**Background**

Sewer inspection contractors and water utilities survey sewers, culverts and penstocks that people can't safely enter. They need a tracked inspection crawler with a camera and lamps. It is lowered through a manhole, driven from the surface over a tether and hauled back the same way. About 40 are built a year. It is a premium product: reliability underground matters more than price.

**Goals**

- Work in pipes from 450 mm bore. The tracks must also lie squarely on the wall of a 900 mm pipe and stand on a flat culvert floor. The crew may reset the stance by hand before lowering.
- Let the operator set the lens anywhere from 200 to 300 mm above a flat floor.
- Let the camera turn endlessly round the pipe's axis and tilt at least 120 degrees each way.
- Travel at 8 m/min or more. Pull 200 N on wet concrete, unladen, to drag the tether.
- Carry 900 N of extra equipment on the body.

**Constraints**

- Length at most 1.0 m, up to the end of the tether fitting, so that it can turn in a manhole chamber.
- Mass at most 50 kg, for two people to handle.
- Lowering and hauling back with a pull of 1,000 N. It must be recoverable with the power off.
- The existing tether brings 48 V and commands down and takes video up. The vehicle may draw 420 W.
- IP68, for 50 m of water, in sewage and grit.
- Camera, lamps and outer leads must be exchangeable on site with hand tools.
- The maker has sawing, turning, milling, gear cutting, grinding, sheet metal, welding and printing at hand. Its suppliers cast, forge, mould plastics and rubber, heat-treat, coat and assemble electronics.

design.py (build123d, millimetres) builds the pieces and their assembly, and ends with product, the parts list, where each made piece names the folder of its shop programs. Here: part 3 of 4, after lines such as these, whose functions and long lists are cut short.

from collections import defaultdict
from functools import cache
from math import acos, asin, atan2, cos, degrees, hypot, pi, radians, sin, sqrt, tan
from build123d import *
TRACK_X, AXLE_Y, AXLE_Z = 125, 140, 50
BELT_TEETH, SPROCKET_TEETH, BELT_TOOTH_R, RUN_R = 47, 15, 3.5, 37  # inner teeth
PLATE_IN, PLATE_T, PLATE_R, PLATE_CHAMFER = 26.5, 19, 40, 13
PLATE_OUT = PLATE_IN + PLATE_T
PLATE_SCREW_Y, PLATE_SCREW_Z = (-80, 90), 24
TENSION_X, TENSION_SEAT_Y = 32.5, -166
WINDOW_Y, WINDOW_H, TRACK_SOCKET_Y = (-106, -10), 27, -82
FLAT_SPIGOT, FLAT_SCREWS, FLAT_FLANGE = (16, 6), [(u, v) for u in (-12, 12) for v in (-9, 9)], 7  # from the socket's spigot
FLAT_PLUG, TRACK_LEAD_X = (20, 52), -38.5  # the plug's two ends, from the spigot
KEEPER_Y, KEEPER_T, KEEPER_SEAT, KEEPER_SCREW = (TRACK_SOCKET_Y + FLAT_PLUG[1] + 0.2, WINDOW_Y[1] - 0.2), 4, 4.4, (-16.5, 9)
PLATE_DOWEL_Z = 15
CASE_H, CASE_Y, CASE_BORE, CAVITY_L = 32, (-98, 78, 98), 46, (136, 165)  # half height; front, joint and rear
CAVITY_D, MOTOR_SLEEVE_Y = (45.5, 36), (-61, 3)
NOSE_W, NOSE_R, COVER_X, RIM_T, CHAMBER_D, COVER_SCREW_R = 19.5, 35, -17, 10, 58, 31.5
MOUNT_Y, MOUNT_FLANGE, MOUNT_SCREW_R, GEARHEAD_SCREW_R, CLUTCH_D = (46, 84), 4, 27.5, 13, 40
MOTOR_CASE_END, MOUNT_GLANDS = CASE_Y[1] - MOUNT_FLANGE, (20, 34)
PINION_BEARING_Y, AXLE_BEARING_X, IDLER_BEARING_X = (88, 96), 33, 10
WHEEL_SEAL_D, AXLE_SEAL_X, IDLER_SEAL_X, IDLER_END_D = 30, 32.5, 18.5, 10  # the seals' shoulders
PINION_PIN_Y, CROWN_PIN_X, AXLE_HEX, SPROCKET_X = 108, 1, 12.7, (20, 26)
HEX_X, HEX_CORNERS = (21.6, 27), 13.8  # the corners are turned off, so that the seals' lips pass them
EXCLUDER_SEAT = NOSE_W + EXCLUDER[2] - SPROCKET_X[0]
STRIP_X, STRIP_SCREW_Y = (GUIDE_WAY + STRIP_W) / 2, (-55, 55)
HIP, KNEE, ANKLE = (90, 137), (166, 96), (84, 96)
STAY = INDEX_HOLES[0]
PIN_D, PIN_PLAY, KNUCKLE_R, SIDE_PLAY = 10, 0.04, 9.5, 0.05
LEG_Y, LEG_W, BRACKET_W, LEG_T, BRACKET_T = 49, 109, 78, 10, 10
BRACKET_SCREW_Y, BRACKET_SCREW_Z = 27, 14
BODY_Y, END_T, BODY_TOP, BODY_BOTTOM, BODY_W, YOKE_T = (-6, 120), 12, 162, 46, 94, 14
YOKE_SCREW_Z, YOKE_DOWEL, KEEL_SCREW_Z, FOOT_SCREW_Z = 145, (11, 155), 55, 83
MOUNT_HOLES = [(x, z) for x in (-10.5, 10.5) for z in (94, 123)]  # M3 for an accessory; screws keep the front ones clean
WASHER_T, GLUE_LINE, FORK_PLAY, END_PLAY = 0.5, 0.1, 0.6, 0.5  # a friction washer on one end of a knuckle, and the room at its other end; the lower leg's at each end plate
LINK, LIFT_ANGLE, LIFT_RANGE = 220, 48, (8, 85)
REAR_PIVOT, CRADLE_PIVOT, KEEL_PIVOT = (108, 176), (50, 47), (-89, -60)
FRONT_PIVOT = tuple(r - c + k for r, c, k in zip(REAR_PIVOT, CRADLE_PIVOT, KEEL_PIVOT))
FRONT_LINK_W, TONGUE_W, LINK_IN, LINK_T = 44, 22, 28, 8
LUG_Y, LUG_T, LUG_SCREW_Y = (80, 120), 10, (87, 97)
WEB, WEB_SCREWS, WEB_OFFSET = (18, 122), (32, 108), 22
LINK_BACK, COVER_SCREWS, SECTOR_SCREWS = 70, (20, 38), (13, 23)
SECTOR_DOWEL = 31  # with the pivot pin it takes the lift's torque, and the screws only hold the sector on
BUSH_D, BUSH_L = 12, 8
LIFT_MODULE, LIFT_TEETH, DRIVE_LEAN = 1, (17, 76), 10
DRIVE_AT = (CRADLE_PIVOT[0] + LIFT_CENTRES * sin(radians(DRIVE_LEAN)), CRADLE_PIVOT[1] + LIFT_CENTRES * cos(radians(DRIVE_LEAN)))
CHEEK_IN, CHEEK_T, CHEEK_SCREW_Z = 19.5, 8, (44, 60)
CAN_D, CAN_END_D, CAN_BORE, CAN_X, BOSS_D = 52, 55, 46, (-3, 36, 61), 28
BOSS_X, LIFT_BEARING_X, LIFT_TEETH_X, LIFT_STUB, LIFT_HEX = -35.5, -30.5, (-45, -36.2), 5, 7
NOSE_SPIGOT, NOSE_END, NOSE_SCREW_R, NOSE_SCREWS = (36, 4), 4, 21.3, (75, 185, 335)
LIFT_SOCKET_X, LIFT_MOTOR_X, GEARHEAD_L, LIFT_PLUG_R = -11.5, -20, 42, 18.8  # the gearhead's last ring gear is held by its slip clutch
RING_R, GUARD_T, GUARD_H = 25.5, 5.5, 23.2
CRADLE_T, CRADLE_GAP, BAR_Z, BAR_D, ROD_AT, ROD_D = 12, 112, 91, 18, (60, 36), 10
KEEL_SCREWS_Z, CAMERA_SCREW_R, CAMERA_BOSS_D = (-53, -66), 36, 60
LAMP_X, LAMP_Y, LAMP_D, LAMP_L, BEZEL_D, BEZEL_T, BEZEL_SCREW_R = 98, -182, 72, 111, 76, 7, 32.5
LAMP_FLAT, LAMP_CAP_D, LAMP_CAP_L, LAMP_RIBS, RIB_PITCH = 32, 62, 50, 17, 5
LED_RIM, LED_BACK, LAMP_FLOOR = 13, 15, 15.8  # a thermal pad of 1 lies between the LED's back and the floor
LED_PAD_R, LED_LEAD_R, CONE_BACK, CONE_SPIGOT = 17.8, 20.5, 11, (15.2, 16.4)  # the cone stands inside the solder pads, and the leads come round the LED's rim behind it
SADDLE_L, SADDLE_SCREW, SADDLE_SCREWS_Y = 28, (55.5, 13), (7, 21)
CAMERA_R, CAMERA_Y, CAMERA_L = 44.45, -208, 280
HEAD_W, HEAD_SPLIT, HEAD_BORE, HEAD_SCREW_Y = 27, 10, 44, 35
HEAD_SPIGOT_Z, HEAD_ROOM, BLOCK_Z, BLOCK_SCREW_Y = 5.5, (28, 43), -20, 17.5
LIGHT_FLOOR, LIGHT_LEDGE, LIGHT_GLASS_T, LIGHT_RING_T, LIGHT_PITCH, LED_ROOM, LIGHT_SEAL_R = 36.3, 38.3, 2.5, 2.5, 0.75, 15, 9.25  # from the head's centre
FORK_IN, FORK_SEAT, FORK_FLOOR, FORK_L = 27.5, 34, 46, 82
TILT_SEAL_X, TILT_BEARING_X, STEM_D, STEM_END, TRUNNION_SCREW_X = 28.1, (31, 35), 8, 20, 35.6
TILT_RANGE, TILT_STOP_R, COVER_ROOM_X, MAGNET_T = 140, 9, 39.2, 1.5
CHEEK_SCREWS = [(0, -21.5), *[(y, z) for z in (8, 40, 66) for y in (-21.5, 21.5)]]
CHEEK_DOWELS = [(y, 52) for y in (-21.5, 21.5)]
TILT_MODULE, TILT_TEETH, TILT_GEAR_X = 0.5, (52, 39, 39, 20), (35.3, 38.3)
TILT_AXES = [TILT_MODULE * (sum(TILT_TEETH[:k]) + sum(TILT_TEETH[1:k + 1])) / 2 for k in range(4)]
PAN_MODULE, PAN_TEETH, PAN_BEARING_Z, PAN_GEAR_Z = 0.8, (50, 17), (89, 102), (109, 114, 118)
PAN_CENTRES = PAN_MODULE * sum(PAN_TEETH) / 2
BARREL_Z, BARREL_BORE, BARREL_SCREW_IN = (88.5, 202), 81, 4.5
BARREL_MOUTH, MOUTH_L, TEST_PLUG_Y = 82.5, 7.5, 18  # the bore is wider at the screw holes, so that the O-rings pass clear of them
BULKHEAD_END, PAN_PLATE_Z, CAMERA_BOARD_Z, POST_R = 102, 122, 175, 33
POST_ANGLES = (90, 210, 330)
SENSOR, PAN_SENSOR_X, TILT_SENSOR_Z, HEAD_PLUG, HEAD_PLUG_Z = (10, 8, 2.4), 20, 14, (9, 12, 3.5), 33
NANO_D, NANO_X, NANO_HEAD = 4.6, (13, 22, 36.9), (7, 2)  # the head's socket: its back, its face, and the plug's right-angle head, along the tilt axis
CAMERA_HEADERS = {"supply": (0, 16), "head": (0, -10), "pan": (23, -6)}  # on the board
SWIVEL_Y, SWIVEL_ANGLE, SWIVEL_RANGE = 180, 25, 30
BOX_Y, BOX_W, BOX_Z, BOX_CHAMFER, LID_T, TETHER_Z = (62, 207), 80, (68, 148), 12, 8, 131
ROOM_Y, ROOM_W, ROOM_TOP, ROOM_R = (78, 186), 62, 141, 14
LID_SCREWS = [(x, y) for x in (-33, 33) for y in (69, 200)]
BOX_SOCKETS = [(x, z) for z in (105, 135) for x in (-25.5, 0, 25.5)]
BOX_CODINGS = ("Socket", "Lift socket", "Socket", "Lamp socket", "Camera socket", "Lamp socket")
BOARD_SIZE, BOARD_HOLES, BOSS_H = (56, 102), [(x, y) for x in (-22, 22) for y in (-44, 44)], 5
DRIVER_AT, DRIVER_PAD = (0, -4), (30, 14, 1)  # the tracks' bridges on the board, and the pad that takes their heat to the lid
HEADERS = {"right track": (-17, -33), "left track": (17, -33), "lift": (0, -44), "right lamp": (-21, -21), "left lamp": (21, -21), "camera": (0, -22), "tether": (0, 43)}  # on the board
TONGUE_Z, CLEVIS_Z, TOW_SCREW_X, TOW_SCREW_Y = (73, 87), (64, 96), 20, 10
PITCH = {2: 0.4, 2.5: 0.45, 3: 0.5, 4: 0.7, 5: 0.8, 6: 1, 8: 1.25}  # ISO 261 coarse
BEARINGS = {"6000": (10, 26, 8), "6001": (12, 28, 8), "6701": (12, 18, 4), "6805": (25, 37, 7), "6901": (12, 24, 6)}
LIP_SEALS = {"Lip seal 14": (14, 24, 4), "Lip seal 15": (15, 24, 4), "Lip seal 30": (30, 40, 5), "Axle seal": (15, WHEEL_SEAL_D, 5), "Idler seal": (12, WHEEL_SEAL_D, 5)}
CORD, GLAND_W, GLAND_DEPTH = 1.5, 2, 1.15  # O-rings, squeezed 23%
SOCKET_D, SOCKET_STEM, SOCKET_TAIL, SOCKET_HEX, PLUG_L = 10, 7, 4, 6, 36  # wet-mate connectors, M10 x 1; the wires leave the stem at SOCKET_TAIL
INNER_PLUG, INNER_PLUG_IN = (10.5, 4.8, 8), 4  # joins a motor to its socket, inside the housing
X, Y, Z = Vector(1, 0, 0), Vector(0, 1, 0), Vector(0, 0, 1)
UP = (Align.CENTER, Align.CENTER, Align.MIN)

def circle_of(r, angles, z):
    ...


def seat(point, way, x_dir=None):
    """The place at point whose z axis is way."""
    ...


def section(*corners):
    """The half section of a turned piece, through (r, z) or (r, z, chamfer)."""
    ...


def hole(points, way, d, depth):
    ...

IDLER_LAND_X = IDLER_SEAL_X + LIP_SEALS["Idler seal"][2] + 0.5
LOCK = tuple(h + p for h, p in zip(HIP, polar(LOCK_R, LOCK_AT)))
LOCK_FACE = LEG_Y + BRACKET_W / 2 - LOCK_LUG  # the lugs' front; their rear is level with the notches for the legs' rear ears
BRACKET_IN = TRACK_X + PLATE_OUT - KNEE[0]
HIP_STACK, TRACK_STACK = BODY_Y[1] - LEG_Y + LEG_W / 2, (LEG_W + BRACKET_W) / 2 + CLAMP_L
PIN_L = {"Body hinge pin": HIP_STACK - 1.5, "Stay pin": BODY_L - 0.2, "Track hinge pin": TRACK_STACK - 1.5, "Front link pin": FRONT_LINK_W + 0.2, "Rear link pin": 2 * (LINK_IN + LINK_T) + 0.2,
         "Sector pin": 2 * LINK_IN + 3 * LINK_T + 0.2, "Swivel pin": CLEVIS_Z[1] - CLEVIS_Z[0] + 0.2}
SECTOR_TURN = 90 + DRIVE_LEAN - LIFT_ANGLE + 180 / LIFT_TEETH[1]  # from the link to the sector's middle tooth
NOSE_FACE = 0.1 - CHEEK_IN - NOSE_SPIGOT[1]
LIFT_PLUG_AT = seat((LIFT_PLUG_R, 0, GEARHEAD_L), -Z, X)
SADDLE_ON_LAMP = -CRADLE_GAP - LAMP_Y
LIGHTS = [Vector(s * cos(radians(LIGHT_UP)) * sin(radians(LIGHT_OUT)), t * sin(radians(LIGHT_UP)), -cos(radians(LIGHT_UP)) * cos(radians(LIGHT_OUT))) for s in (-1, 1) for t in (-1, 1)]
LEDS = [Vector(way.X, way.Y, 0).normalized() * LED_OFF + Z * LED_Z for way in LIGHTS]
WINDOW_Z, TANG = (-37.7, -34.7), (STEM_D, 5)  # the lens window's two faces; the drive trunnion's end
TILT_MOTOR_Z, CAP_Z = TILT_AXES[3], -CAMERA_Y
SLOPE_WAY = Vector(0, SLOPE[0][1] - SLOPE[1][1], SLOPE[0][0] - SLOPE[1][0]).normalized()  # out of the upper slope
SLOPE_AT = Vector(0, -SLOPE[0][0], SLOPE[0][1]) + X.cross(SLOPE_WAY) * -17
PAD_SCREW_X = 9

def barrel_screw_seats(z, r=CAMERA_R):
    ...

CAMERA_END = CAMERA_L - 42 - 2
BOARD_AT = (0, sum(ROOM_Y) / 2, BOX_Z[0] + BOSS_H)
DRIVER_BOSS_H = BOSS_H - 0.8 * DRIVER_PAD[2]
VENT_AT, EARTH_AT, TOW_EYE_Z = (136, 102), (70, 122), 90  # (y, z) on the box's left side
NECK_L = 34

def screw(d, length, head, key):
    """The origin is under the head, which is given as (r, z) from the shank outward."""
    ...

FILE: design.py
@cache
def make_socket():
    """Wet-mate bulkhead connector, M10 x 1; its O-ring is in its hexagon's face."""
    with BuildPart() as socket:
        with BuildSketch():
            RegularPolygon(7, 6, major_radius=False)
        extrude(amount=SOCKET_HEX)
        revolve(section((0, -SOCKET_TAIL), (3, -SOCKET_TAIL), (3.5, -SOCKET_STEM), (SOCKET_D / 2, -SOCKET_STEM, 0.5), (SOCKET_D / 2, SOCKET_HEX), (6, SOCKET_HEX),
                        (6, SOCKET_HEX + 8, 0.5), (0, SOCKET_HEX + 8)), Axis.Z)
    return socket.part


@cache
def make_plug():
    """With its locking sleeve, M12 x 1, and moulded boot."""
    with BuildPart() as plug:
        revolve(section((6, 0), (7.5, 0, 0.5), (7.5, 22, 1), (6, 22), (4.5, PLUG_L), (0, PLUG_L), (0, 8.5), (6, 8.5)), Axis.Z)
    return plug.part


@cache
def make_post(length):
    """Hexagon spacer, M3, with a stud below and a thread above."""
    with BuildPart() as post:
        with BuildSketch():
            RegularPolygon(2.75, 6, major_radius=False)
        extrude(amount=length)
        with Locations((0, 0, -6)):
            Cylinder(1.5, 6, align=UP)
        hole([(0, 0, length)], -Z, 3, 8)
    return post.part


@cache
def make_vent_plug():
    with BuildPart() as plug:
        add(screw(8, 7, [(4, 0), (6, 0), (6, 2.5, 0.5)], 4))
    return plug.part


@cache
def make_tow_eye():
    """DIN 580, M8."""
    with BuildPart() as eye:
        revolve(section((0, -13), (4, -13, 0.8), (4, 0), (10, 0), (10, 3), (6, 6), (0, 6)), Axis.Z)
        with Locations(seat((0, 0, 18.3), X)):
            Torus(14, 4)
    return eye.part


# ---------------------------------------------------------------- where each copy goes, in the order of assembly
places, bodies, joins = defaultdict(list), {"frame": []}, []


class Unit:
    """What is built aside as one; places and ways are given in its frame, and its copies move with body unless another is named."""

    def __init__(self, name, frame, body):
        self.name, self.frame, self.body, self.steps = name, frame, body, []

    def way(self, way):
        return list(round(v, 5) for v in (Location((0, 0, 0), self.frame.orientation) * Pos(way)).position)

    def point(self, point):
        return list(round(v, 3) for v in (self.frame * Pos(point)).position)

    def copy(self, piece, place, body=None):
        places[piece].append(self.frame * place)
        bodies.setdefault(body or self.body, []).append(name := f"{piece}-{len(places[piece])}")
        return name

    def step(self, copies, way=None, travel=60):
        self.steps.append({"put": copies, **({"from": self.way(way), "travel": travel} if way else {})})
        return copies

    def put(self, piece, place=Location(), way=None, travel=60, body=None, **held):
        """One copy; held names its join and the copy that holds it, as press="Axle-1"."""
        name, = self.step([self.copy(piece, place, body)], way, travel)
        joins.extend([name, other, how] for how, other in held.items())
        return name

    def screws(self, piece, points, way, body=None):
        """Their heads bear at points and look along way."""
        return self.step([self.copy(piece, seat(p, way), body) for p in points], way, float(piece.rpartition("x")[2]) + 12)

    def bearing(self, size, place, way, travel, inner, outer):
        """inner, outer: the body of each ring, and the copy that it is pressed to, or None where it slides on."""
        rings = self.step([self.copy(f"Bearing {size} {ring}", place, body) for ring, (body, _) in (("inner", inner), ("outer", outer))], way, travel)
        joins.extend([ring, seat_of, "press"] for ring, (_, seat_of) in zip(rings, (inner, outer)) if seat_of)

    def fit(self, unit, way=None, travel=60):
        self.steps.append({"group": unit.name, "steps": unit.steps})
        self.step(["@" + unit.name], way, travel)

def track_module(side):
    """The right module is the left one turned over."""
    n, frame = (1, Pos(TRACK_X, 0, AXLE_Z)) if side == "left" else (2, Pos(-TRACK_X, 0, AXLE_Z) * Rot(0, 180, 0))
    case, wheel, pinion, idler = (f"{side} {part}" for part in ("track", "drive wheel", "bevel pinion", "idler"))
    along, across = (lambda y: seat((0, y, 0), Y, X)), (lambda x, y=AXLE_Y, way=X: seat((x, y, 0), way, Y))

    small = Unit(f"{side} pinion", frame, pinion)
    shaft = small.put("Pinion shaft", along(0))
    for y in PINION_BEARING_Y[::-1]:
        small.bearing("6000", along(y), -Y, 45, (pinion, shaft), (case, f"Gear case-{n}"))
    small.put("Circlip 10", along(PINION_BEARING_Y[0] - 1), -Y, 25)
    small.put("Bevel pinion", seat((0, AXLE_Y, 0), Y, -X), Y, 25)
    small.put("Dowel 3x14", Pos(0, PINION_PIN_Y, -7), Z, 25, press=shaft)

    large = Unit(f"{side} axle", frame, wheel)
    axle = large.put("Drive axle", across(0))
    large.put("Bevel wheel", across(0), -X)
    large.put("Dowel 5x24", seat((CROWN_PIN_X, AXLE_Y - 12, 0), Y), Y, 45, press=axle)

    lid = Unit(f"{side} gear cover", frame, case)
    cover = lid.put("Gear cover", across(-NOSE_W))
    lid.put("Lip seal 15", across(-NOSE_W), -X, 15, press=cover)
    lid.put("O-ring 55", across(COVER_X + GLAND_W / 2), X, 15)

    drive = Unit(f"{side} drive", frame, case)
    mount = drive.put("Motor mount", along(MOUNT_Y[0]))
    motor, _ = drive.step([drive.copy("Track gearmotor", along(MOUNT_Y[0])), drive.copy("Track gearmotor shaft", along(MOUNT_Y[0]), pinion)], -Y, 40)
    drive.screws("Cap screw M3x8", [(x, MOUNT_Y[0] + 4, z) for x, z, _ in circle_of(GEARHEAD_SCREW_R, range(45, 360, 90), 0)], Y)
    drive.steps[-1]["travel"] = 50
    coil, _ = drive.step([drive.copy("Clutch coil", along(MOUNT_Y[1])), drive.copy("Clutch rotor", along(MOUNT_Y[1]), pinion)], Y, 40)
    joins.append([coil, mount, "glue"])
    for z, way in zip(MOUNT_GLANDS, (-Y, Y)):
        drive.put("O-ring 43", along(MOUNT_Y[0] + z + GLAND_W / 2), way, 40)

    front = Unit(f"{side} idler", frame, idler)
    drum = front.put("Idler", across(0, -AXLE_Y))
    for s in (1, -1):
        front.bearing("6001", across(s * IDLER_BEARING_X, -AXLE_Y, s * X), s * X, 35, (case, f"Idler axle-{n}"), (idler, drum))
        if s > 0:
            front.put("Idler axle", across(0, -AXLE_Y), -X, 80, case)
    for s in (1, -1):
        front.put("Idler seal", across(s * (IDLER_LAND_X - 0.5), -AXLE_Y, -s * X), s * X, 25, press=drum)

    plates = {}
    for s, piece in ((1, "Outer side plate"), (-1, "Inner side plate")):
        plates[s] = Unit(f"{side} {piece.lower()}", frame, case)
        plate = plates[s].put(piece, Pos(s * PLATE_IN, 0, 0) * Rot(0, 90 - 90 * s, 0))
        plates[s].bearing("6001", across(s * AXLE_BEARING_X, way=s * X), -s * X, 25, (wheel, None), (case, plate))
        plates[s].put("Axle seal", across(s * (AXLE_SEAL_X - LIP_SEALS["Axle seal"][2]), way=s * X), -s * X, 15, press=plate)

    belt = Unit(f"{side} belt", frame, case)
    belt.put("Belt", overmould=belt.put("Belt cord"))
    belt.steps[-1]["in_place"] = "poured"  # the rubber flows round the cords in the mould

    unit = Unit(f"{side} module", frame, case)
    gear_case = unit.put("Gear case")
    unit.put("Lip seal 15", across(NOSE_W, way=-X), X, 15, press=gear_case)
    for s in (1, -1):
        for t in (1, -1):
            unit.put("Dowel 5x12", seat((s * (PLATE_IN - 6), PLATE_SCREW_Y[1], t * PLATE_DOWEL_Z), s * X), s * X, 15, press=gear_case)
    unit.fit(small, -Y)
    unit.fit(large, -X, 70)
    unit.fit(lid, -X, 30)
    unit.screws("Countersunk screw M2.5x8", [(0.1 - NOSE_W, AXLE_Y + y, z) for y, z, _ in circle_of(COVER_SCREW_R, range(45, 360, 90), 0)], -X)
    unit.fit(drive, -Y, 30)
    unit.screws("Countersunk screw M3x10", [(x, MOTOR_CASE_END + 0.1, z) for x, z, _ in circle_of(MOUNT_SCREW_R, range(45, 360, 90), 0)], -Y)
    unit.put("Motor sleeve", along(MOTOR_SLEEVE_Y[0]), -Y, 90, glue=motor)
    unit.put("Motor case", way=-Y, travel=170)
    unit.put("Test plug", seat((0, CASE_Y[0], 0), -Y), -Y, 20)
    wired, mouth = Unit(f"{side} socket", frame * across(-PLATE_IN, TRACK_SOCKET_Y, -X), case), seat((0, 0, -FLAT_SPIGOT[1]), -Z, X)
    socket = wired.put("Flat socket")
    wired.put("Inner plug", mouth, -Z, 10, press=socket)
    unit.fit(wired, -X, 25)
    unit.screws("Cap screw M3x12", [(-PLATE_IN - FLAT_FLANGE, TRACK_SOCKET_Y + u, v) for u, v in FLAT_SCREWS], -X)
    unit.put("Flat plug", across(-PLATE_IN, TRACK_SOCKET_Y, -X), Y, 15)
    for s in (1, -1):
        for x in (-STRIP_X, STRIP_X):
            unit.put("Slide strip", seat((x, 0, s * CASE_H), s * Z, X), s * Z, 15)
            unit.screws("Countersunk screw M4x12", [(x, y, s * (RUN_R - 0.3)) for y in STRIP_SCREW_Y], s * Z)

    def close(s):
        toothed = Unit(f"{side} sprocket {s}", frame * seat((s * SPROCKET_X[0], AXLE_Y, 0), s * X, s * Y), wheel)
        sprocket = toothed.put("Sprocket")
        toothed.put("Grit excluder", seat((0, 0, EXCLUDER_SEAT), -Z), -Z, 10, press=sprocket)
        unit.fit(toothed, s * X, 25)
        unit.put("Axle sleeve", across(s * HEX_X[1], way=s * X), s * X, 20, wheel, glue=axle)
        unit.fit(plates[s], s * X, 30)
        unit.screws("Cap screw M5x20", [(s * (PLATE_OUT - 7), y, t * PLATE_SCREW_Z) for y in PLATE_SCREW_Y for t in (-1, 1)], s * X)

    # With the idler slid back the belt is slack enough to lift its horns over the idler's rim and the strips; the outer sprocket follows it
    close(-1)
    unit.fit(front, X, 80)
    unit.fit(belt, X, 80)
    close(1)
    unit.put("Plug keeper", across(KEEPER_SEAT - PLATE_OUT, 0, -X), -X, 15)
    unit.screws("Countersunk screw M3x8", [(KEEPER_SEAT - KEEPER_T + 0.1 - PLATE_OUT, KEEPER_SCREW[0], s * KEEPER_SCREW[1]) for s in (-1, 1)], -X)
    unit.screws("Cap screw M5x30", [(s * TENSION_X, TENSION_SEAT_Y, 0) for s in (-1, 1)], -Y)
    return unit


def pinned(unit, piece, centre, way, width, body=None):
    """A pin with a flanged screw in each end; the screws' heads are width apart."""
    unit.put(piece, seat(centre, way), way, width + 15, body)
    return [unit.screws("Flanged screw M6x10", [Vector(centre) + way * s * width / 2], way * s, body)[0] for s in (1, -1)]


def leg_place(s, a, b):
    """From hinge a toward hinge b on side s, with z up."""
    slope = degrees(atan2(a[1] - b[1], b[0] - a[0]))
    return Pos(s * a[0], LEG_Y, a[1]), slope


def chassis():
    unit = Unit("chassis", Location(), "frame")
    yoke = unit.put("Top yoke")
    for s in (1, -1):
        x, lug = s * (LINK_IN - 0.5 - LUG_T / 2), Unit(f"lug {s}", Location(), "frame")
        name = lug.put("Link lug", Pos(x, 0, 0))
        lug.put("Bush", seat((x - BUSH_L / 2, *REAR_PIVOT), X), X, 20, press=name)
        unit.fit(lug, Z, 20)
        unit.screws("Cap screw M4x20", [(x, y, BODY_TOP - YOKE_T) for y in LUG_SCREW_Y], -Z)
    for y, way, name in ((BODY_Y[0], -Y, "front"), (BODY_Y[1], Y, "rear")):
        unit.put("Dowel 5x20", seat(Vector(YOKE_DOWEL[0], y, YOKE_DOWEL[1]) - way * 9, way), way, 25, press=yoke)
        end = Unit(f"{name} end", Location(), "frame")
        end.put("End plate", Pos(0, y - END_T * (name == "front"), 0))
        if name == "front":
            end.screws("Countersunk screw M3x8", [(x, y - END_T + 0.14, z) for x, z in MOUNT_HOLES], way)
            foot = end.put("Link foot", way=way, travel=20)
            for s in (1, -1):
                end.put("Bush", seat((s * (TONGUE_W / 2 - SIDE_PLAY), *FRONT_PIVOT), -s * X), s * X, 20, press=foot)
        else:
            end.put("Clevis", Pos(0, SWIVEL_Y, 0), way, 20)
        end.screws("Cap screw M6x20", [(0, y, FOOT_SCREW_Z)], -way)
        unit.fit(end, way, 30)
        unit.screws("Button screw M8x25", [Vector(0, y, YOKE_SCREW_Z) + way * END_T], way)
        if name == "front":
            unit.put("Keel", Pos(0, y, 0), -Z, 30)
        unit.screws("Cap screw M6x45" if name == "front" else "Cap screw M6x35", [Vector(0, y, KEEL_SCREW_Z) + way * (END_T + (23 if name == "front" else 12))], way)
    unit.put("Front link", FRONT_LINK, LINK_WAY, 50, "front link")
    pinned(unit, "Front link pin", (0, *FRONT_PIVOT), X, PIN_L["Front link pin"], "front link")
    clamps = {}
    for s, side in ((1, "left"), (-1, "right")):
        hinge = lambda at, y=LEG_Y: (s * at[0], y, at[1])

        def line(host, knuckle, at, out):
            """Bonds a washer to a knuckle's end, centred by a pin, before the knuckles are mated."""
            host.put("Friction washer", seat(Vector(hinge(at)) + out * (BRACKET_W / 2 + GLUE_LINE), out), out, 10, glue=knuckle)

        line(unit, yoke, HIP, -Y)
        place, slope = leg_place(s, HIP, KNEE)
        unit.put("Upper leg", place * Rot(0, 0, 90 - 90 * s) * Rot(0, slope, 0), s * X, 40, f"{side} upper leg")
        clamps[side] = pinned(unit, "Body hinge pin", hinge(HIP, BODY_Y[1] - HIP_STACK / 2), -Y, HIP_STACK)[0]
        unit.put("Locking plunger", seat(hinge(LOCK, LOCK_FACE), -Y), -Y, 30)
        place, slope = leg_place(s, STAY, ANKLE)
        stay = Unit(f"{side} lower leg", Location(), f"{side} lower leg")
        stay.put("Lower leg", place * Rot(0, 90 - s * (90 - slope), 0))
        stay.put("Stay pin", seat(hinge(STAY, sum(BODY_Y) / 2), Y), Y, 140, "frame")
        unit.fit(stay, Vector(s * 0.2, 0, -1), 110)
        for y, way in zip(BODY_Y, (-Y, Y)):
            unit.screws("Flanged screw M6x22", [Vector(hinge(STAY, y)) + way * END_T], way)
        track = Unit(f"{side} track", Location(), f"{side} track")
        track.fit(track_module(side))
        forks = ((KNEE, s, s * Y, f"{side} upper leg"), (ANKLE, -s, Y, f"{side} lower leg"))  # with the way to the ear that has the sleeve
        for at, out, ear, _ in forks:
            line(track, track.put("Track bracket", Pos(hinge(at)) * Rot(0, 0, 90 - 90 * out), out * X, 30), at, -ear)
            x = s * at[0] + out * (BRACKET_IN + BRACKET_T - 6.5)
            track.screws("Cap screw M6x12", [(x, LEG_Y + t * BRACKET_SCREW_Y, AXLE_Z + row * BRACKET_SCREW_Z) for t in (-1, 1) for row in (-1, 1)], out * X)
        unit.fit(track, -Z, 70)
        for at, _, ear, leg in forks:
            unit.put("Clamp sleeve", seat(Vector(hinge(at)) + ear * BRACKET_W / 2, ear), ear, 25, leg)
            pinned(unit, "Track hinge pin", Vector(hinge(at)) + ear * (TRACK_STACK - LEG_W) / 2, Y, TRACK_STACK, leg)
    return unit, clamps


LINK_WAY = Vector(0, -cos(radians(LIFT_ANGLE)), sin(radians(LIFT_ANGLE)))
REAR_LINK, FRONT_LINK = (seat((0, *at), -X, LINK_WAY) for at in (REAR_PIVOT, FRONT_PIVOT))
CRADLE = Pos(Vector(0, *REAR_PIVOT) + LINK_WAY * LINK - Vector(0, *CRADLE_PIVOT))
DRIVE = CRADLE * seat((0, *DRIVE_AT), X, Y)
CAMERA = CRADLE * seat((0, CAMERA_Y, 0), Y, X)
LAMPS = {side: CRADLE * seat((s * LAMP_X, LAMP_Y, 0), Y, s * X) for side, s in (("left", 1), ("right", -1))}
BOX = Pos(0, SWIVEL_Y, 0) * Rot(0, 0, -SWIVEL_ANGLE)
PLUG_END = SOCKET_HEX + PLUG_L


def plug_of(socket):
    return socket.replace("socket", "plug").replace("Socket", "Plug")


def connect(unit, socket, point, way):
    """A bulkhead socket with its lead's plug; each kind of lead has a key of its own."""
    unit.put(socket, seat(point, way), way, 15)
    unit.put(plug_of(socket), seat(Vector(point) + way * SOCKET_HEX, way), way, 16)


def camera():
    head = Unit("head", CAMERA, "head")
    shell = head.put("Front shell")
    on_axis = seat((0, 0, 0), -X, Y)
    socket = head.put("Head socket", on_axis, X, 12, glue=shell)
    head.put("Block camera", way=Z)
    head.screws("Cap screw M2.5x6", [(0, s * BLOCK_SCREW_Y, BLOCK_Z + 2) for s in (-1, 1)], Z)
    head.steps[-1]["travel"] = 55
    head.put("O-ring 20", Pos(0, 0, WINDOW_Z[1] + GLAND_DEPTH - CORD / 2), -Z, 15)
    head.put("Lens window", Pos(0, 0, WINDOW_Z[0]), -Z, 15)
    head.put("Lens ring", Pos(0, 0, WINDOW_Z[0]), -Z, 15)
    for way, led in zip(LIGHTS, LEDS):
        head.put("Head LED", seat(led, -Z), -Z, 25, glue=shell)
        head.put("O-ring 17", seat(way * (LIGHT_LEDGE - GLAND_DEPTH + CORD / 2), way), way, 15)
        head.put("Light glass", seat(way * LIGHT_LEDGE, way), way, 15)
        head.put("Light ring", seat(way * (LIGHT_LEDGE + LIGHT_GLASS_T), way, X.cross(way)), way, 15)
    back = Unit("rear shell", CAMERA, "head")
    back.put("Rear shell")
    back.put("O-ring 41", Pos(0, 0, HEAD_SPIGOT_Z + 1.3 + GLAND_W / 2), -Z, 10)
    head.fit(back, Z, 35)
    head.screws("Cap screw M3x25", [(0, s * HEAD_SCREW_Y, -10) for s in (-1, 1)], -Z)
    head.steps[-1]["travel"] = 50

    unit = Unit("camera", CAMERA, "fork")
    fork = unit.put("Fork")
    unit.put("Pan sleeve", Pos(0, 0, FORK_L), Z, 50, glue=fork)
    for s in (1, -1):
        unit.put("O-ring 12", seat((s * (TILT_SEAL_X + GLAND_W / 2), 0, 0), X), s * X, 20)
        for y, z in CHEEK_DOWELS:
            unit.put("Dowel 3x8", seat((s * (FORK_SEAT - 4), y, z), s * X), s * X, 15, press=fork)
    unit.put("Fork pad", seat(SLOPE_AT, SLOPE_WAY, X), SLOPE_WAY)
    unit.screws("Button screw M3x6", [SLOPE_AT + SLOPE_WAY * 1.9 + X * s * PAD_SCREW_X for s in (-1, 1)], SLOPE_WAY)
    unit.fit(head, -Z, 90)
    for s, piece in ((1, "Drive trunnion"), (-1, "Lead trunnion")):
        unit.bearing("6701", seat((s * TILT_BEARING_X[0], 0, 0), s * X), s * X, 15, ("head", None), ("fork", fork))
        side = Unit(piece.lower(), CAMERA * seat((0, 0, 0), s * X, Y), "head")
        trunnion = side.put(piece)
        side.put("O-ring 8", Pos(0, 0, HEAD_W - GLAND_W / 2), -Z, 15)
        if s > 0:
            side.put("Dowel 3x6", Pos(0, -TILT_STOP_R, TILT_GEAR_X[0]), Z, 10, press=trunnion)
        unit.fit(side, s * X, 30)
    unit.screws("Cap screw M2.5x20", [(TRUNNION_SCREW_X, 0, 0)], X, "head")
    unit.put("Tilt magnet", seat((-TILT_GEAR_X[0], 0, 0), -X), -X, 10, "head", glue=trunnion)
    unit.put("Head plug", on_axis, -X, 30, "head", press=socket)
    unit.put("Angle sensor", seat((-FORK_SEAT, 0, TILT_SENSOR_Z), -X, Y), -X, 15, glue=fork)
    on_cheek = lambda x, z: seat((x, 0, z), X, Y)
    tilt, end = Unit("tilt drive", CAMERA, "tilt pinion"), seat((TILT_GEAR_X[1], 0, TILT_MOTOR_Z), -X, Y) * Rot(0, 0, 180 / TILT_TEETH[3])
    _, shaft = tilt.step([tilt.copy("Tilt gearmotor", on_cheek(FORK_SEAT - 3, TILT_MOTOR_Z), "fork"), tilt.copy("Tilt gearmotor shaft", end)])
    tilt.put("Tilt pinion", end, X, 10, glue=shaft)
    unit.fit(tilt, X, 70)
    unit.screws("Cap screw M2x5", [(FORK_SEAT - 1.5, s * 10.8, TILT_MOTOR_Z) for s in (-1, 1)], X)
    for k, z in enumerate(TILT_AXES[1:3], 1):
        unit.put("Dowel 3x8", on_cheek(FORK_SEAT - 3.6, z), X, 15, press=fork)
        unit.put("Tilt idler", seat((FORK_SEAT + 0.1, 0, z), X, Z), X, 15, f"tilt idler {k}")

    def close(s):
        cover = Unit(f"cheek cover {s}", CAMERA * Rot(0, 0, 90 - 90 * s), "fork")
        cover.put("Cheek cover")
        cover.put("Cheek seal", on_cheek(FORK_SEAT + GLAND_DEPTH - CORD / 2, 0), -X, 10)
        unit.fit(cover, s * X, 20)
        unit.screws("Pan screw M2.5x6", [(s * (FORK_SEAT + 1.5), y, z) for y, z in CHEEK_SCREWS], s * X, "fork")

    close(1)
    front = Unit("bulkhead", CAMERA, "cradle")
    bulkhead = front.put("Bulkhead")
    for z, way in zip(PAN_BEARING_Z, (-Z, Z)):
        front.bearing("6805", Pos(0, 0, z), way, 20, ("fork", None), ("cradle", bulkhead))
        if z == PAN_BEARING_Z[0]:
            front.put("Pan spacer", Pos(0, 0, z + BEARINGS["6805"][2]), Z, 25, "fork")
    front.put("Lip seal 30", Pos(0, 0, FORK_L + 0.5), -Z, 15, press=bulkhead)
    front.put("O-ring 78", Pos(0, 0, BULKHEAD_END - 4 + GLAND_W / 2), Z, 20)
    unit.fit(front, Z, 50)
    unit.put("Pan gear", way=Z, travel=20)
    unit.screws("Set screw M3x4", [(0, 16, PAN_GEAR_Z[0] + 2.6)], Y)
    unit.put("Circlip 25", Pos(0, 0, PAN_GEAR_Z[2]), Z, 10)
    unit.put("Pan magnet", Pos(0, 0, PAN_GEAR_Z[2] + 1.2), Z, 10, glue=fork)
    unit.body = "cradle"
    unit.step([unit.copy("Short post", Pos(p)) for p in circle_of(POST_R, POST_ANGLES, BULKHEAD_END)], Z, 25)
    pan, end = Unit("pan drive", CAMERA, "cradle"), Pos(0, -PAN_CENTRES, PAN_GEAR_Z[1] - 0.5) * Rot(0, 0, 90)
    plate = pan.put("Pan plate", Pos(0, 0, PAN_PLATE_Z))
    pan.put("Angle sensor", seat((PAN_SENSOR_X, 0, PAN_PLATE_Z), -Z, Y), -Z, 10, glue=plate)
    _, shaft = pan.step([pan.copy("Pan gearmotor", Pos(0, -PAN_CENTRES, PAN_PLATE_Z + 3)), pan.copy("Pan gearmotor shaft", end, "pan pinion")], Z, 20)
    pan.screws("Cap screw M2x6", [(s * 8.5, -PAN_CENTRES, PAN_PLATE_Z) for s in (-1, 1)], -Z)
    pan.put("Pan pinion", end, -Z, 12, "pan pinion", glue=shaft)
    unit.fit(pan, Z, 25)
    _, rotor = unit.step([unit.copy("Slip ring", Pos(0, 0, PAN_PLATE_Z + 3)), unit.copy("Slip ring rotor", Pos(0, 0, PAN_PLATE_Z + 3), "fork")], Z, 25)
    joins.append([rotor, fork, "glue"])  # with soft silicone, which takes up the run-out
    unit.screws("Cap screw M2x5", [(s * 10, 0, PAN_PLATE_Z + 5) for s in (-1, 1)], Z)
    # The slip ring's leads are drawn down the spindle to the open cheek, and plugged there to the head, the tilt motor and its sensor
    unit.put("Head connector", seat((-FORK_SEAT, 0, HEAD_PLUG_Z), -X, Y), -X, 15, "fork", glue=fork)
    close(-1)
    unit.step([unit.copy("Long post", Pos(p)) for p in circle_of(POST_R, POST_ANGLES, PAN_PLATE_Z + 3)], Z, 15)
    unit.put("Camera board", Pos(0, 0, CAMERA_BOARD_Z), Z, 25)
    unit.screws("Button screw M3x6", circle_of(POST_R, POST_ANGLES, CAMERA_BOARD_Z + 1.6), Z)
    unit.put("Barrel", way=Z, travel=100)
    cap = Unit("rear cap", CAMERA, "cradle")
    cap.put("Rear cap")
    cap.put("O-ring 78", Pos(0, 0, BARREL_Z[1] - 11.5 + GLAND_W / 2), -Z, 10)
    cap.put("Test plug", Pos(0, TEST_PLUG_Y, CAMERA_END), Z, 15)
    connect(cap, "Camera socket", (0, 0, CAMERA_END), Z)
    unit.fit(cap, Z, 25)
    for point, out in barrel_screw_seats(BARREL_Z[0] + BARREL_SCREW_IN, CAMERA_R - 0.3) + barrel_screw_seats(BARREL_Z[1] - BARREL_SCREW_IN, CAMERA_R - 0.3):
        unit.screws("Countersunk screw M3x8", [point], out)
    return unit


def lamp(side):
    unit = Unit(f"{side} lamp", LAMPS[side], "cradle")
    body = unit.put("Lamp body")
    unit.put("Thermal pad", Pos(0, 0, LAMP_FLOOR - 1), -Z, 15, glue=body)
    unit.put("Lamp LED", way=-Z, travel=15)
    unit.put("Lamp cone", way=-Z, travel=15)
    unit.put("O-ring 50", Pos(0, 0, BEZEL_T + GLAND_DEPTH / 2), -Z, 10)
    unit.put("Lamp glass", Pos(0, 0, 3), -Z, 10)
    unit.put("Lamp gasket", Pos(0, 0, 2), -Z, 10)
    unit.put("Lamp bezel", way=-Z, travel=15)
    unit.screws("Button screw M3x12", circle_of(BEZEL_SCREW_R, range(45, 360, 90), 0), -Z)
    unit.put("Lamp driver", Pos(0, -3, 22), Z, 100, glue=body)
    cap = Unit(f"{side} lamp cap", LAMPS[side] * Pos(0, 0, LAMP_L), "cradle")
    cap.put("Lamp cap")
    cap.put("O-ring 39", Pos(0, 0, GLAND_W / 2 - 4.2), -Z, 20)
    connect(cap, "Lamp socket", (0, 0, LAMP_CAP_L), Z)
    unit.fit(cap, Z, 25)
    unit.put("Lamp saddle", Pos(-LAMP_X, 0, SADDLE_ON_LAMP) * Rot(90, 0, 0), -X, 20)
    unit.screws("Cap screw M4x20", [(CAMERA_R + 7.55 - LAMP_X, 0, SADDLE_ON_LAMP + y) for y in SADDLE_SCREWS_Y], -X)
    return unit


def lift_drive():
    """The right cheek with all of the drive on it."""
    motor = Unit("lift motor", DRIVE, "cradle")
    motor.put("Lift nose")
    motor.put("O-ring 33", Pos(0, 0, NOSE_FACE + 1.2 + GLAND_W / 2), -Z, 10)
    motor.put("O-ring 43", Pos(0, 0, CAN_X[0] + 2.5 + GLAND_W / 2), Z, 15)
    connect(motor, "Lift socket", (CAN_D / 2 - 1, 0, LIFT_SOCKET_X), X)
    face, geared = Pos(0, 0, LIFT_MOTOR_X), Unit("lift gearmotor", DRIVE, "cradle")
    case, _ = geared.step([geared.copy("Lift gearmotor", face), geared.copy("Lift gearmotor shaft", face * Rot(0, 0, 270 - DRIVE_LEAN), "lift pinion")])
    geared.put("Inner plug", face * LIFT_PLUG_AT, -Z, 8, press=case)
    motor.fit(geared, Z, 45)
    motor.screws("Countersunk screw M3x8", circle_of(GEARHEAD_SCREW_R, range(45, 360, 90), NOSE_FACE + 0.1), -Z)

    outside = -CHEEK_IN - CHEEK_T - GUARD_H
    cover = Unit("gear guard", DRIVE * Pos(0, 0, outside), "cradle")
    guard = cover.put("Gear guard")
    cover.put("Short bush", Pos(0, 0, GUARD_T - LIFT_STUB), -Z, 15, press=guard)

    unit, x = Unit("lift drive", CRADLE, "cradle"), -CHEEK_IN - CHEEK_T / 2
    on_axis = lambda x: seat((x, *DRIVE_AT), X, Y)
    plate = unit.put("Right cheek", Pos(x, 0, 0))
    unit.put("Bush", seat((x - BUSH_L / 2, *CRADLE_PIVOT), X), -X, 15, press=plate)
    unit.bearing("6901", on_axis(LIFT_BEARING_X), -X, 20, ("lift pinion", "Lift pinion-1"), ("cradle", plate))
    unit.put("Lip seal 14", on_axis(BOSS_X), -X, 10, press=plate)
    unit.put("Lift pinion", on_axis(0) * Rot(0, 0, 270 - DRIVE_LEAN), -X, 25, "lift pinion")
    unit.fit(motor, X, 25)
    unit.fit(cover, -X, 30)
    unit.screws("Button screw M4x40", [(outside, DRIVE_AT[0] + y, DRIVE_AT[1] + z) for y, z, _ in circle_of(NOSE_SCREW_R, NOSE_SCREWS, 0)], -X)
    return unit


def cradle():
    unit = Unit("cradle", CRADLE, "cradle")
    unit.put("Rear cradle plate")
    unit.put("Top bar", seat((0, -CRADLE_GAP / 2, BAR_Z), Y), Z, 30)
    unit.screws("Cap screw M8x20", [(0, CRADLE_T - 6, BAR_Z)], Y)
    x = CHEEK_IN + CHEEK_T / 2
    unit.fit(lift_drive(), Y, 20)
    unit.screws("Cap screw M4x16", [(-x, 4.5, z) for z in CHEEK_SCREW_Z], -Y)
    left = unit.put("Left cheek", Pos(x, 0, 0), X, 55)
    unit.screws("Cap screw M4x16", [(x, 4.5, z) for z in CHEEK_SCREW_Z], -Y)
    unit.put("Bush", seat((x - BUSH_L / 2, *CRADLE_PIVOT), X), X, 15, press=left)
    unit.put("Lift can", seat((0, *DRIVE_AT), X, Y), X, 80)
    unit.screws("Set screw M4x5", [(x, DRIVE_AT[0] + CAN_D / 2 - 0.03 + 5, DRIVE_AT[1])], Y)
    keel = unit.put("Cradle keel", way=-Y, travel=20)
    unit.screws("Cap screw M5x20", [(0, CRADLE_T, z) for z in KEEL_SCREWS_Z], Y)
    for s in (1, -1):
        unit.put("Bush", seat((s * (TONGUE_W / 2 - SIDE_PLAY), *KEEL_PIVOT), -s * X), s * X, 20, press=keel)
    unit.fit(camera(), -Y, 180)
    unit.screws("Cap screw M5x20", [(x, CRADLE_T, z) for x, z, _ in circle_of(CAMERA_SCREW_R, range(45, 360, 90), 0)], Y)
    rods = lambda y: [(s * ROD_AT[0], y, ROD_AT[1]) for s in (-1, 1)]
    unit.step([unit.copy("Tie rod", seat(p, Y)) for p in rods(-CRADLE_GAP / 2)], Z, 30)
    unit.screws("Button screw M6x20", rods(CRADLE_T), Y)
    front, face = Unit("lamp arch", CRADLE, "cradle"), -CRADLE_GAP - CRADLE_T
    front.put("Front cradle plate", Pos(0, face, 0))
    for s, side in ((1, "left"), (-1, "right")):
        front.fit(lamp(side), s * X, 40)
        front.screws("Button screw M5x20", [(s * SADDLE_SCREW[0], face, t * SADDLE_SCREW[1]) for t in (-1, 1)], -Y)
    unit.fit(front, -Y, 290)
    unit.screws("Cap screw M8x20", [(0, face + 6, BAR_Z)], -Y)
    unit.screws("Button screw M6x20", rods(face), -Y)
    return unit


def rear_link():
    """Its z is the robot's -x."""
    unit, out = Unit("rear link", REAR_LINK, "rear link"), LINK_IN + LINK_T
    unit.put("Link web")
    for s in (1, -1):
        plate = unit.put("Rear link plate", Pos(0, 0, s * (LINK_IN + LINK_T / 2)), s * Z, 20)
        if s > 0:
            unit.put("Dowel 5x14", Pos(LINK - SECTOR_DOWEL, 0, out - 7), Z, 20, press=plate)
        unit.screws("Button screw M5x16", [(x, WEB_OFFSET, s * out) for x in WEB_SCREWS], s * Z)
    unit.put("Sector", Pos(LINK, 0, out) * Rot(0, 0, SECTOR_TURN), Z, 20)
    unit.screws("Button screw M5x16", [(LINK - x, 0, out + LINK_T) for x in SECTOR_SCREWS], Z)
    unit.put("Cable cover", seat((sum(COVER_SCREWS) / 2, LINK_BACK, 0), Y, X), Y, 15)
    unit.screws("Button screw M3x8", [(x, LINK_BACK + 3.04, s * (LINK_IN + LINK_T / 2)) for x in COVER_SCREWS for s in (-1, 1)], Y)
    return unit


def harness_box():
    unit, (front, rear) = Unit("harness box", BOX, "harness box"), BOX_Y
    unit.put("Harness box")
    unit.put("Tow link", way=-Y, travel=20)
    unit.screws("Cap screw M6x60", [(s * TOW_SCREW_X, TOW_SCREW_Y, sum(TONGUE_Z) / 2) for s in (-1, 1)], -Y)
    for (x, z), socket in zip(BOX_SOCKETS, BOX_CODINGS):
        connect(unit, socket, (x, front, z), -Y)
    unit.put("O-ring 21", seat((0, rear - GLAND_DEPTH + CORD / 2, TETHER_Z), Y), Y, 10)
    neck = Unit("tether neck", BOX * seat((0, rear, TETHER_Z), Y, X), "harness box")
    name = neck.put("Tether neck")
    neck.put("Tether socket", Pos(0, 0, NECK_L - 6), Z, 30, glue=name)
    neck.put("Tether collar", Pos(0, 0, NECK_L), Z, 25)
    unit.fit(neck, Y, 25)
    unit.put("Tow eye", seat((0, rear, TOW_EYE_Z), Y, X), Y, 15)
    unit.put("Vent plug", seat((BOX_W / 2 - 1, *VENT_AT), X), X, 15)
    unit.screws("Button screw M5x6", [(BOX_W / 2, *EARTH_AT)], X)
    lid = Unit("box lid", BOX, "harness box")
    plate = lid.put("Box lid")
    lid.put("Driver pad", Pos(DRIVER_AT[0], BOARD_AT[1] + DRIVER_AT[1], BOX_Z[0] + DRIVER_BOSS_H), Z, 15, glue=plate)
    lid.put("Lid seal", Pos(0, 0, BOX_Z[0] - GLAND_DEPTH + CORD / 2), Z, 15)
    lid.put("Main board", Pos(BOARD_AT), Z, 15)
    lid.screws("Button screw M3x8", [Vector(BOARD_AT) + Vector(x, y, 1.6) for x, y in BOARD_HOLES], Z)
    unit.fit(lid, -Z, 45)
    unit.screws("Cap screw M4x12", [(x, y, BOX_Z[0] - LID_T + 4.5) for x, y in LID_SCREWS], -Z)
    return unit


def crawler():
    unit, clamps = chassis()
    unit.fit(harness_box(), Vector(sin(radians(SWIVEL_ANGLE)), cos(radians(SWIVEL_ANGLE)), 0), 60)
    pinned(unit, "Swivel pin", (0, SWIVEL_Y, sum(CLEVIS_Z) / 2), -Z, PIN_L["Swivel pin"])
    unit.fit(rear_link(), Z, 40)
    pinned(unit, "Rear link pin", (0, *REAR_PIVOT), X, PIN_L["Rear link pin"], "rear link")
    unit.fit(cradle(), Vector(0, 0, 1), 150)
    pinned(unit, "Sector pin", (CRADLE * Pos(-LINK_T / 2, *CRADLE_PIVOT)).position, X, PIN_L["Sector pin"], "rear link")
    pinned(unit, "Front link pin", (CRADLE * Pos(0, *KEEL_PIVOT)).position, X, PIN_L["Front link pin"], "front link")
    return unit.steps, clamps


def spot(frame, *point):
    return [round(v, 3) for v in (frame * Pos(*point)).position]


def lead(d, *stops):
    """A cable through stops (body, frame, point, direction)."""
    turned = lambda frame, way: spot(Location((0, 0, 0), frame.orientation), *Vector(way).normalized())
    return {"d": d, "finish": "black rubber", "through": [[body, spot(frame, *point), turned(frame, way)] for body, frame, point, way in stops]}


def twin(d, apart, *stops):
    """Two wires side by side; apart is the way from one to the other."""
    return [lead(d, *[(body, frame, Vector(point) + apart * (s * 0.55 * d), way) for body, frame, point, way in stops]) for s in (-1, 1)]

def leads():
    world, board_top = Location(), BOARD_AT[2] + 1.6
    box, link, cradle = (lambda p, way: ("harness box", BOX, p, way)), (lambda p, way: ("rear link", REAR_LINK, p, way)), (lambda p, way: ("cradle", CRADLE, p, way))
    on = lambda body, frame: lambda p, way: (body, frame, p, way)
    barrel, fork, head, drive = on("cradle", CAMERA), on("fork", CAMERA), on("head", CAMERA), on("cradle", DRIVE)
    plug = lambda k: box((BOX_SOCKETS[k][0], BOX_Y[0] - PLUG_END, BOX_SOCKETS[k][1]), (0, -1, 0))
    # The outer leads bow out between box and link, with slack for the whole lift and swivel, and slide under the link's cover
    body = on("frame", world)
    cables = [lead(6, plug(4), box((-2, -4, 156), (-0.1, -0.1, 1)), box((-10, 24, 204), (0, 0, 1)), link((38, 45, 3), (1, -0.4, 0)), link((118, 39, 0), (1, -0.3, 0)),
                   cradle((0, CAMERA_Y + CAMERA_END + PLUG_END, 0), (0, -1, 0))),
              lead(5, plug(1), box((5, -15, 142), (0.1, 0, 1)), box((3, 22, 196), (-0.2, 0, 1)), link((36, 50, -8), (1, -0.1, 0)),
                   cradle((-11, 152, 76), (0, -0.7, 1)), drive((CAN_D / 2 - 1 + PLUG_END, 0, LIFT_SOCKET_X), (-1, 0, 0)))]
    lamp_way = {"left": [box((33, -6, 156), (0.3, 0.1, 1)), box((41, 34, 203), (-0.3, 0.1, 1)), box((10, 16, 228), (-0.3, -1, 0.2)), link((36, 51, -19), (1, -0.1, 0))],
                "right": [box((-27, -5, 158), (-0.1, 0, 1)), box((-34, 14, 198), (0.1, 0, 1)), link((33, 53, 18), (1, -0.1, 0.1))]}
    # Each track's lead lies in a bight behind the body: 205 or more from plug to bracket, where the swivel's far stop and the lowest index hole ask 175
    track_way = {"left": [box((39, -15, 133), (1.1, -0.25, 1)), body((64, 134, 136), (1, -0.4, -0.7)), body((74, 116, 57), (0.4, -1, -0.8))],
                 "right": [box((-53, -16, 98), (-0.95, -0.35, -0.6)), body((-75, 185, 52), (0.1, -0.6, -1)), body((-71, 130, 43), (-0.2, -1, 0.4))]}
    tail = FLAT_SPIGOT[1] + INNER_PLUG[2] - INNER_PLUG_IN - PLATE_IN
    for side, s in (("left", 1), ("right", -1)):
        track, bulb = on(f"{side} track", Pos(s * TRACK_X, 0, AXLE_Z) * Rot(0, 90 - 90 * s, 0)), on("cradle", LAMPS[side])
        cables += [
            lead(5, plug(4 + s), *lamp_way[side], link((82, 75, -s * 35), (1, -0.2, -s * 0.5)), cradle((s * 92, 75, -2), (s * 0.3, -1, -0.1)), bulb((0, 0, LAMP_L + LAMP_CAP_L + PLUG_END), (0, 0, -1))),
            lead(6, plug(1 + s), *track_way[side], *[track((x, y, 0), (0, -1, 0)) for x, y in ((-41.5, LEG_Y + BRACKET_W / 2), (-40, 20), (TRACK_LEAD_X, 0), (TRACK_LEAD_X, TRACK_SOCKET_Y + FLAT_PLUG[1]))]),
            # Behind the motor its lead lies in a loop, long enough to be plugged outside the case
            lead(2.5, track((tail, TRACK_SOCKET_Y, -2), (1, 0, 0)), track((0, -87, -13), (1, -0.1, -0.5)), track((14, -88, -2), (0, 0, 1)), track((2, -88, 13), (-1, 0, 0)),
                 track((-10, -87, 3), (0.1, 0.1, -1)), track((-2, MOUNT_Y[0] - 121, -7), (0.3, 1, 0))),
            *twin(1.2, X, track((tail, TRACK_SOCKET_Y, 2), (1, 0, 0.1)), track((0, -83, -8), (1, 0, 0)), track((9, -83, 2), (-0.1, 0, 1)), track((2, -80, 13), (-0.4, 0.6, 0.7)),
                  *[track((0, y, z), (0, 1, 0)) for y, z in ((-72, 16.9), (-62, 16.9), (-40, 19), (20, 19), (MOUNT_Y[0], 17.5))], track((0, MOUNT_Y[0] + 12, 15.9), (0, 1, -0.2))),
            lead(2.5, bulb((0, 0, LAMP_L + LAMP_CAP_L - SOCKET_TAIL), (0, 0, -1)), bulb((0, -3, 44), (0, 0, -1))),
            *[lead(1.2, bulb((t * 6, 0, 44), (0, 0, 1)), bulb((t * 11.5, 0, 50), (t, 0, 0)), bulb((t * 17, 0, 42), (0, 0, -1)), bulb((t * 17.8, 0, 29), (t * 0.3, 0, -1)),
                   bulb((t * (LED_LEAD_R + 1.7), 0, LAMP_FLOOR), (0, 0, -1)), bulb((t * LED_PAD_R, 0, LED_RIM - 0.8), (-t, 0, 0))) for t in (-1, 1)]]
    header = lambda name: (BOARD_AT[0] + HEADERS[name][0], BOARD_AT[1] + HEADERS[name][1], board_top)
    for (x, z), name in zip(BOX_SOCKETS, ("right track", "lift", "left track", "right lamp", "camera", "left lamp")):
        # Service loops let the lid, with the board on it, lie beside the box while these are plugged
        (hx, hy, _), far = header(name), z + 32
        cables.append(lead(3, box(header(name), (0, 0, 1)), box((hx, hy + 22, 98 + (z < 120) * 4), (0, 1, 0)), box((0.8 * x, far, (z + 100) / 2 + (z < 120) * 11), (0, 0, 1)),
                           box((0.8 * x, far - 22, max(z, 125)), (0, -1, 0)), box((x, ROOM_Y[0] + 6, z), (0, -1, 0)), box((x, BOX_Y[0] + SOCKET_TAIL, z), (0, -1, 0))))
    cables += [
        lead(6, box((0, BOX_Y[1] + NECK_L - 6, TETHER_Z), (0, -1, 0)), box((0, ROOM_Y[1] + 1, TETHER_Z), (0, -1, 0)), box((10, 150, TETHER_Z + 2), (0, -1, 0)), box((11, 131, 115), (0, 0, -1)),
             box((10, 150, 97), (0, 1, 0)), box(header("tether"), (0, 0, -1))),
        *twin(1.2, Y, drive((CAN_D / 2 - 1 - SOCKET_TAIL, 0, LIFT_SOCKET_X), (-1, 0, 0)), drive((17, 0, LIFT_SOCKET_X + 4), (0, 0, 1)), drive((18.5, 0, NOSE_END), (0, 0, 1)),
              drive((LIFT_PLUG_R, 0, LIFT_MOTOR_X + GEARHEAD_L - INNER_PLUG[2] + INNER_PLUG_IN), (0, 0, 1))),
        lead(3, barrel((0, 0, CAMERA_END - SOCKET_TAIL), (0, 0, -1)), barrel((0, 0, 224), (0, 0, -1)), barrel((-12, 7, 211), (-0.2, 1, -0.3)), barrel((4, 18, 206), (1, -0.2, -0.15)),
             barrel((15, 0, 202), (-0.1, -1, -0.15)), barrel((0, -11, 198), (-1, 0, -0.1)), barrel((-10, 3, 194), (0.4, 1, -0.2)), barrel((*CAMERA_HEADERS["supply"], CAMERA_BOARD_Z + 1.6), (0, 0, -1))),
        *[lead(1.2, barrel((CAMERA_HEADERS["pan"][0] - 4 + s, CAMERA_HEADERS["pan"][1], CAMERA_BOARD_Z), (0, 0, -1)), barrel((11, -PAN_CENTRES - 2 * s, PAN_PLATE_Z + 36), (-1, 0, 0))) for s in (-1, 1)],
        lead(2.5, barrel((CAMERA_HEADERS["pan"][0] + 3, CAMERA_HEADERS["pan"][1], CAMERA_BOARD_Z), (0, 0, -1)), barrel((PAN_SENSOR_X, 0, PAN_PLATE_Z + 8), (0, 0, -1)), barrel((PAN_SENSOR_X, 0, PAN_PLATE_Z), (0, 0, -1))),
        lead(3, barrel((*CAMERA_HEADERS["head"], CAMERA_BOARD_Z), (0, 0, -1)), barrel((0, 0, PAN_PLATE_Z + 25), (0, 0, -1))),
        *twin(0.8, Y, fork((0, 2.2, PAN_PLATE_Z - 9), (0, 0, -1)), fork((0, 2.2, 76), (0, 0, -1)), fork((-8, 2.2, TILT_MOTOR_Z + 10), (-1, 0, 0)), fork((-22, 2.2, TILT_MOTOR_Z + 10), (-1, 0, 0)),
              fork((-27, 2.2, TILT_MOTOR_Z + 5), (0, 0, -1)), fork((FORK_SEAT - 55, 2.2, TILT_MOTOR_Z), (1, 0, 0))),
        lead(2.5, fork((0, -2.8, PAN_PLATE_Z - 9), (0, 0, -1)), fork((0, -2.8, 76), (0, 0, -1)), fork((-8, -2.8, TILT_MOTOR_Z + 10), (-1, 0, 0)), fork((-22, -2.8, TILT_MOTOR_Z + 10), (-1, 0, 0)),
             fork((-36.5, -4, TILT_MOTOR_Z - 4), (0, -0.1, -1)), fork((-36.3, -7, HEAD_PLUG_Z), (0, 0, -1)), fork((-35.4, -3, TILT_SENSOR_Z + SENSOR[1] / 2), (0, 0, -1))),
        *twin(1.2, Y, fork((0, 0, PAN_PLATE_Z - 9), (0, 0, -1)), fork((0, 0, 77), (0, 0, -1)), fork((-9, 0, TILT_MOTOR_Z + 10.2), (-1, 0, 0)), fork((-28, 0, TILT_MOTOR_Z + 9), (-1, 0, -0.2)),
              fork((-36.6, 0, TILT_MOTOR_Z - 2), (0, 0, -1)), fork((-35.8, 0, HEAD_PLUG_Z + HEAD_PLUG[1] / 2), (0, 0, -1))),
        *twin(1.2, Y, fork((-35.8, 0, HEAD_PLUG_Z - HEAD_PLUG[1] / 2), (0, 0, -1)), fork((-38, 8, 14), (0, 0.5, -1)), fork((-38, 11, -2), (0, 0, -1)), fork((-38, 5.5, -10), (0, -1, 0)),
              head((-38, 0, -NANO_HEAD[0] / 2), (0, 0, 1))),
        *twin(0.8, Y, head((-13.3, 0, 5), (0, 0, 1)), head((-14.5, 0, 12), (-0.4, 0, 1)), head((-16.5, 0, 17), (0, 0, 1)), head((-12, 0, 21.5), (1, 0, 0)))]
    for way in LIGHTS:
        cables += twin(0.8, Z.cross(way).normalized(), head(way * (LIGHT_FLOOR - 3.7), -way), head(way * 26.5, -way), head((way.X * 24, 13 * way.Y / abs(way.Y), -15), (0, -way.Y, 0.5)))
    return cables


def made(material, finish, *names):
    return {name: {"folder": name.lower().replace(" ", "_"), "material": material, "finish": finish} for name in names}


def bought(name, finish, material, grams=None, *threads, **more):
    return {"bought": name, "finish": finish, "material": material, **({"grams": grams} if grams else {}), **({"threads": list(threads)} if threads else {}), **more}


def thread(male, d, start, end, pitch=None):
    return {"male": male, "d": d, "pitch": pitch or PITCH[d], "from": list(start), "to": list(end)}


def standard(name):
    """Screws, dowels, bearings and O-rings, by the piece's name."""
    # Screws go in with medium thread lock, and O-rings, seals and the bevel gears are greased; neither is drawn
    kind, size = name.split()[0], name.split()[-1]
    if kind == "Flanged":
        return bought(f"ISO 7380-2 flanged button screw {size} A4-80, with nylon locking patch", "stainless steel", "stainless steel 316", None, thread(True, 6, (0, 0, 0), (0, 0, -float(size.split("x")[1]))))
    if kind == "O-ring":
        return {"bought": f"ORING {size}x{CORD}", "material": "rubber NBR"}
    if name.startswith("Bearing 6701"):
        return bought("ball bearing 6701-2RS, 12 x 18 x 4", "stainless steel", "stainless steel 420")
    if kind == "Bearing":
        return {"bought": f"BEARING {name.split()[1]}", "material": "stainless steel 420"}
    norm = {"Cap": "ISO4762", "Button": "ISO7380", "Countersunk": "ISO10642", "Pan": "ISO7045", "Set": "ISO4026", "Dowel": "ISO2338"}[kind]
    return {"bought": f"{norm} {size}", "finish": "stainless steel", "material": "stainless steel 316"}


ALUMINIUM, BLUE, BLACK = "aluminium 6061-T6", "#0f58a8 anodised aluminium", "#1c1b1e anodised aluminium"
TRACK_GEARMOTOR = "DC motor 48 V 90 W, 32 mm, with 88:1 planetary gearbox and encoder"
LIFT_GEARMOTOR = "flat brushless DC motor 48 V 50 W, 45 mm, with built-in driver limited to 0.8 A, holding brake, and 32 mm 196:1 planetary gearbox, 8 N m, 12 peak, with slip clutch on the last ring gear set to 9.5 N m"
PAN_GEARMOTOR = "DC motor 12 V 3 W, 22 mm, with 196:1 planetary gearbox and slip clutch"
TILT_GEARMOTOR = "DC motor 12 V 2 W, 16 mm, with 1996:1 planetary gearbox and slip clutch"
CLUTCH, SLIP_RING = "electromagnetic tooth clutch 48 V 7 W, 40 mm, 10 N m", "capsule slip ring 12.5 mm, 12 ways, 2 A, with video pair"

PIECES = {
    **made("brass C360", "brass", "Outer side plate", "Inner side plate", "Motor case", "Gear case", "Gear cover", "Motor mount", "Tether collar", "Tilt idler", "Pan gear", "Pan spacer"),
    **made("stainless steel 316", "stainless steel", "Sprocket", "Idler", "Clamp sleeve", "Tie rod", "Tether neck", "Lens ring", "Light ring", "Fork pad", *PIN_L),
    **made("alloy steel 42CrMo4", "steel", "Pinion shaft"),  # quenched and tempered bar, about 30 HRC; it lies in the grease of the sealed gear case
    **made("stainless steel 303", "stainless steel", "Drive trunnion", "Lead trunnion", "Tilt pinion", "Pan pinion"),
    **made("stainless steel 420", "stainless steel", "Sector", "Lift pinion", "Drive axle", "Idler axle", "Axle sleeve", "Pan sleeve"),
    **made("HDPE", "black plastic", "Slide strip"),
    **made("rubber CR", "black rubber", "Belt"),
    **made(ALUMINIUM, BLUE, "Top yoke", "End plate", "Keel", "Upper leg", "Lower leg", "Track bracket", "Link foot", "Link lug", "Front link", "Rear link plate",
           "Link web", "Cable cover", "Lift nose", "Lift can", "Gear guard", "Front cradle plate", "Rear cradle plate", "Top bar", "Cradle keel", "Left cheek", "Right cheek", "Lamp saddle",
           "Harness box", "Box lid", "Tow link", "Clevis"),
    **made(ALUMINIUM, BLACK, "Lamp body", "Lamp bezel", "Plug keeper"),
    **made(ALUMINIUM, "#4a3e3a anodised aluminium", "Lamp cone"),
    **made(ALUMINIUM, "aluminium", "Lamp cap", "Front shell", "Rear shell", "Fork", "Cheek cover", "Bulkhead", "Barrel", "Rear cap", "Pan plate", "Motor sleeve"),
    **made("FR4", "green", "Main board", "Camera board"),
    "Track gearmotor": bought(TRACK_GEARMOTOR, "black paint", "steel", 540, *[thread(False, 3, (x, y, 0), (x, y, -6)) for x, y, _ in circle_of(GEARHEAD_SCREW_R, range(45, 360, 90), 0)]),
    "Track gearmotor shaft": bought(TRACK_GEARMOTOR, "steel", "steel"),
    "Clutch coil": bought(CLUTCH, "zinc steel", "steel", 115),
    "Clutch rotor": bought(CLUTCH, "steel", "steel", 120),
    "Bevel pinion": bought("straight bevel gear, module 1.25, 15 teeth, bore 8, case-hardened", "steel", "case-hardening steel 16MnCr5"),
    "Bevel wheel": bought("straight bevel gear, module 1.25, 45 teeth, bore 15, case-hardened", "steel", "case-hardening steel 16MnCr5"),
    "Lift gearmotor": bought(LIFT_GEARMOTOR, "black paint", "steel", 450, *[thread(False, 3, (x, y, 0), (x, y, 6)) for x, y, _ in circle_of(GEARHEAD_SCREW_R, range(45, 360, 90), 0)]),
    "Lift gearmotor shaft": bought(LIFT_GEARMOTOR, "steel", "steel"),
    "Pan gearmotor": bought(PAN_GEARMOTOR, "steel", "steel", 130, *[thread(False, 2, (s * 8.5, 0, 0), (s * 8.5, 0, 5)) for s in (-1, 1)]),
    "Pan gearmotor shaft": bought(PAN_GEARMOTOR, "steel", "steel"),
    "Tilt gearmotor": bought(TILT_GEARMOTOR, "steel", "steel", 55),
    "Tilt gearmotor shaft": bought(TILT_GEARMOTOR, "steel", "steel"),
    "Slip ring": bought(SLIP_RING, "black plastic", "ABS", 10),
    "Slip ring rotor": bought(SLIP_RING, "black plastic", "ABS", 3),
    "Block camera": bought("colour block camera 12 V 2 W, 1/4 inch, 10x zoom, with light terminals", "black plastic", "ABS", 70),
    "Lens window": bought("sapphire window 24.8 x 3", "clear", "glass", 6),
    "Light glass": bought("glass window 21 x 2.5", "clear", "glass", 2),
    "Head LED": bought("LED module 12 V 3 W, 8 mm, with 60 degree lens and wire tails", "#d8cf9a plastic", "aluminium", 1),
    "Angle sensor": bought("absolute magnetic angle sensor, side-shaft, 3.3 V 12 mA, pulse-width output, with keyed header", "black plastic", "PA6", 1),
    "Tilt magnet": bought("ring magnet 18 x 14 x 1.5, diametric", "zinc steel", "steel"),
    "Pan magnet": bought("ring magnet 30 x 25.1 x 1.5, diametric", "zinc steel", "steel"),
    "Head socket": bought("nano circular flange socket, 6 ways, 1.5 A, keyed, with wire tails", "black plastic", "PA6", 1),
    "Head plug": bought("nano circular friction-lock plug, 4.6 mm, 6 ways, 1.5 A, keyed, with right-angle lead", "black plastic", "PA6", 1),
    "Head connector": bought("wire-to-wire plug and socket, 6 ways, 2 A, keyed and latched, with adhesive base", "white plastic", "PA6", 1),
    "Lamp LED": bought("chip-on-board LED 36 V 25 W, 38 mm", "#f4ee28 plastic", "aluminium", 8),
    "Thermal pad": bought("soft thermal pad 28 x 1, 5 W/mK, adhesive on one side", "grey rubber", "silicone"),
    "Lamp glass": bought("toughened glass window 56.8 x 4", "clear", "glass", 25),
    "Lamp gasket": bought("flat gasket 56.8 x 50.4 x 1", "black rubber", "silicone"),
    "Lamp driver": bought("potted LED driver 48 V in, 700 mA out, with dimming", "black plastic", "ABS", 25),
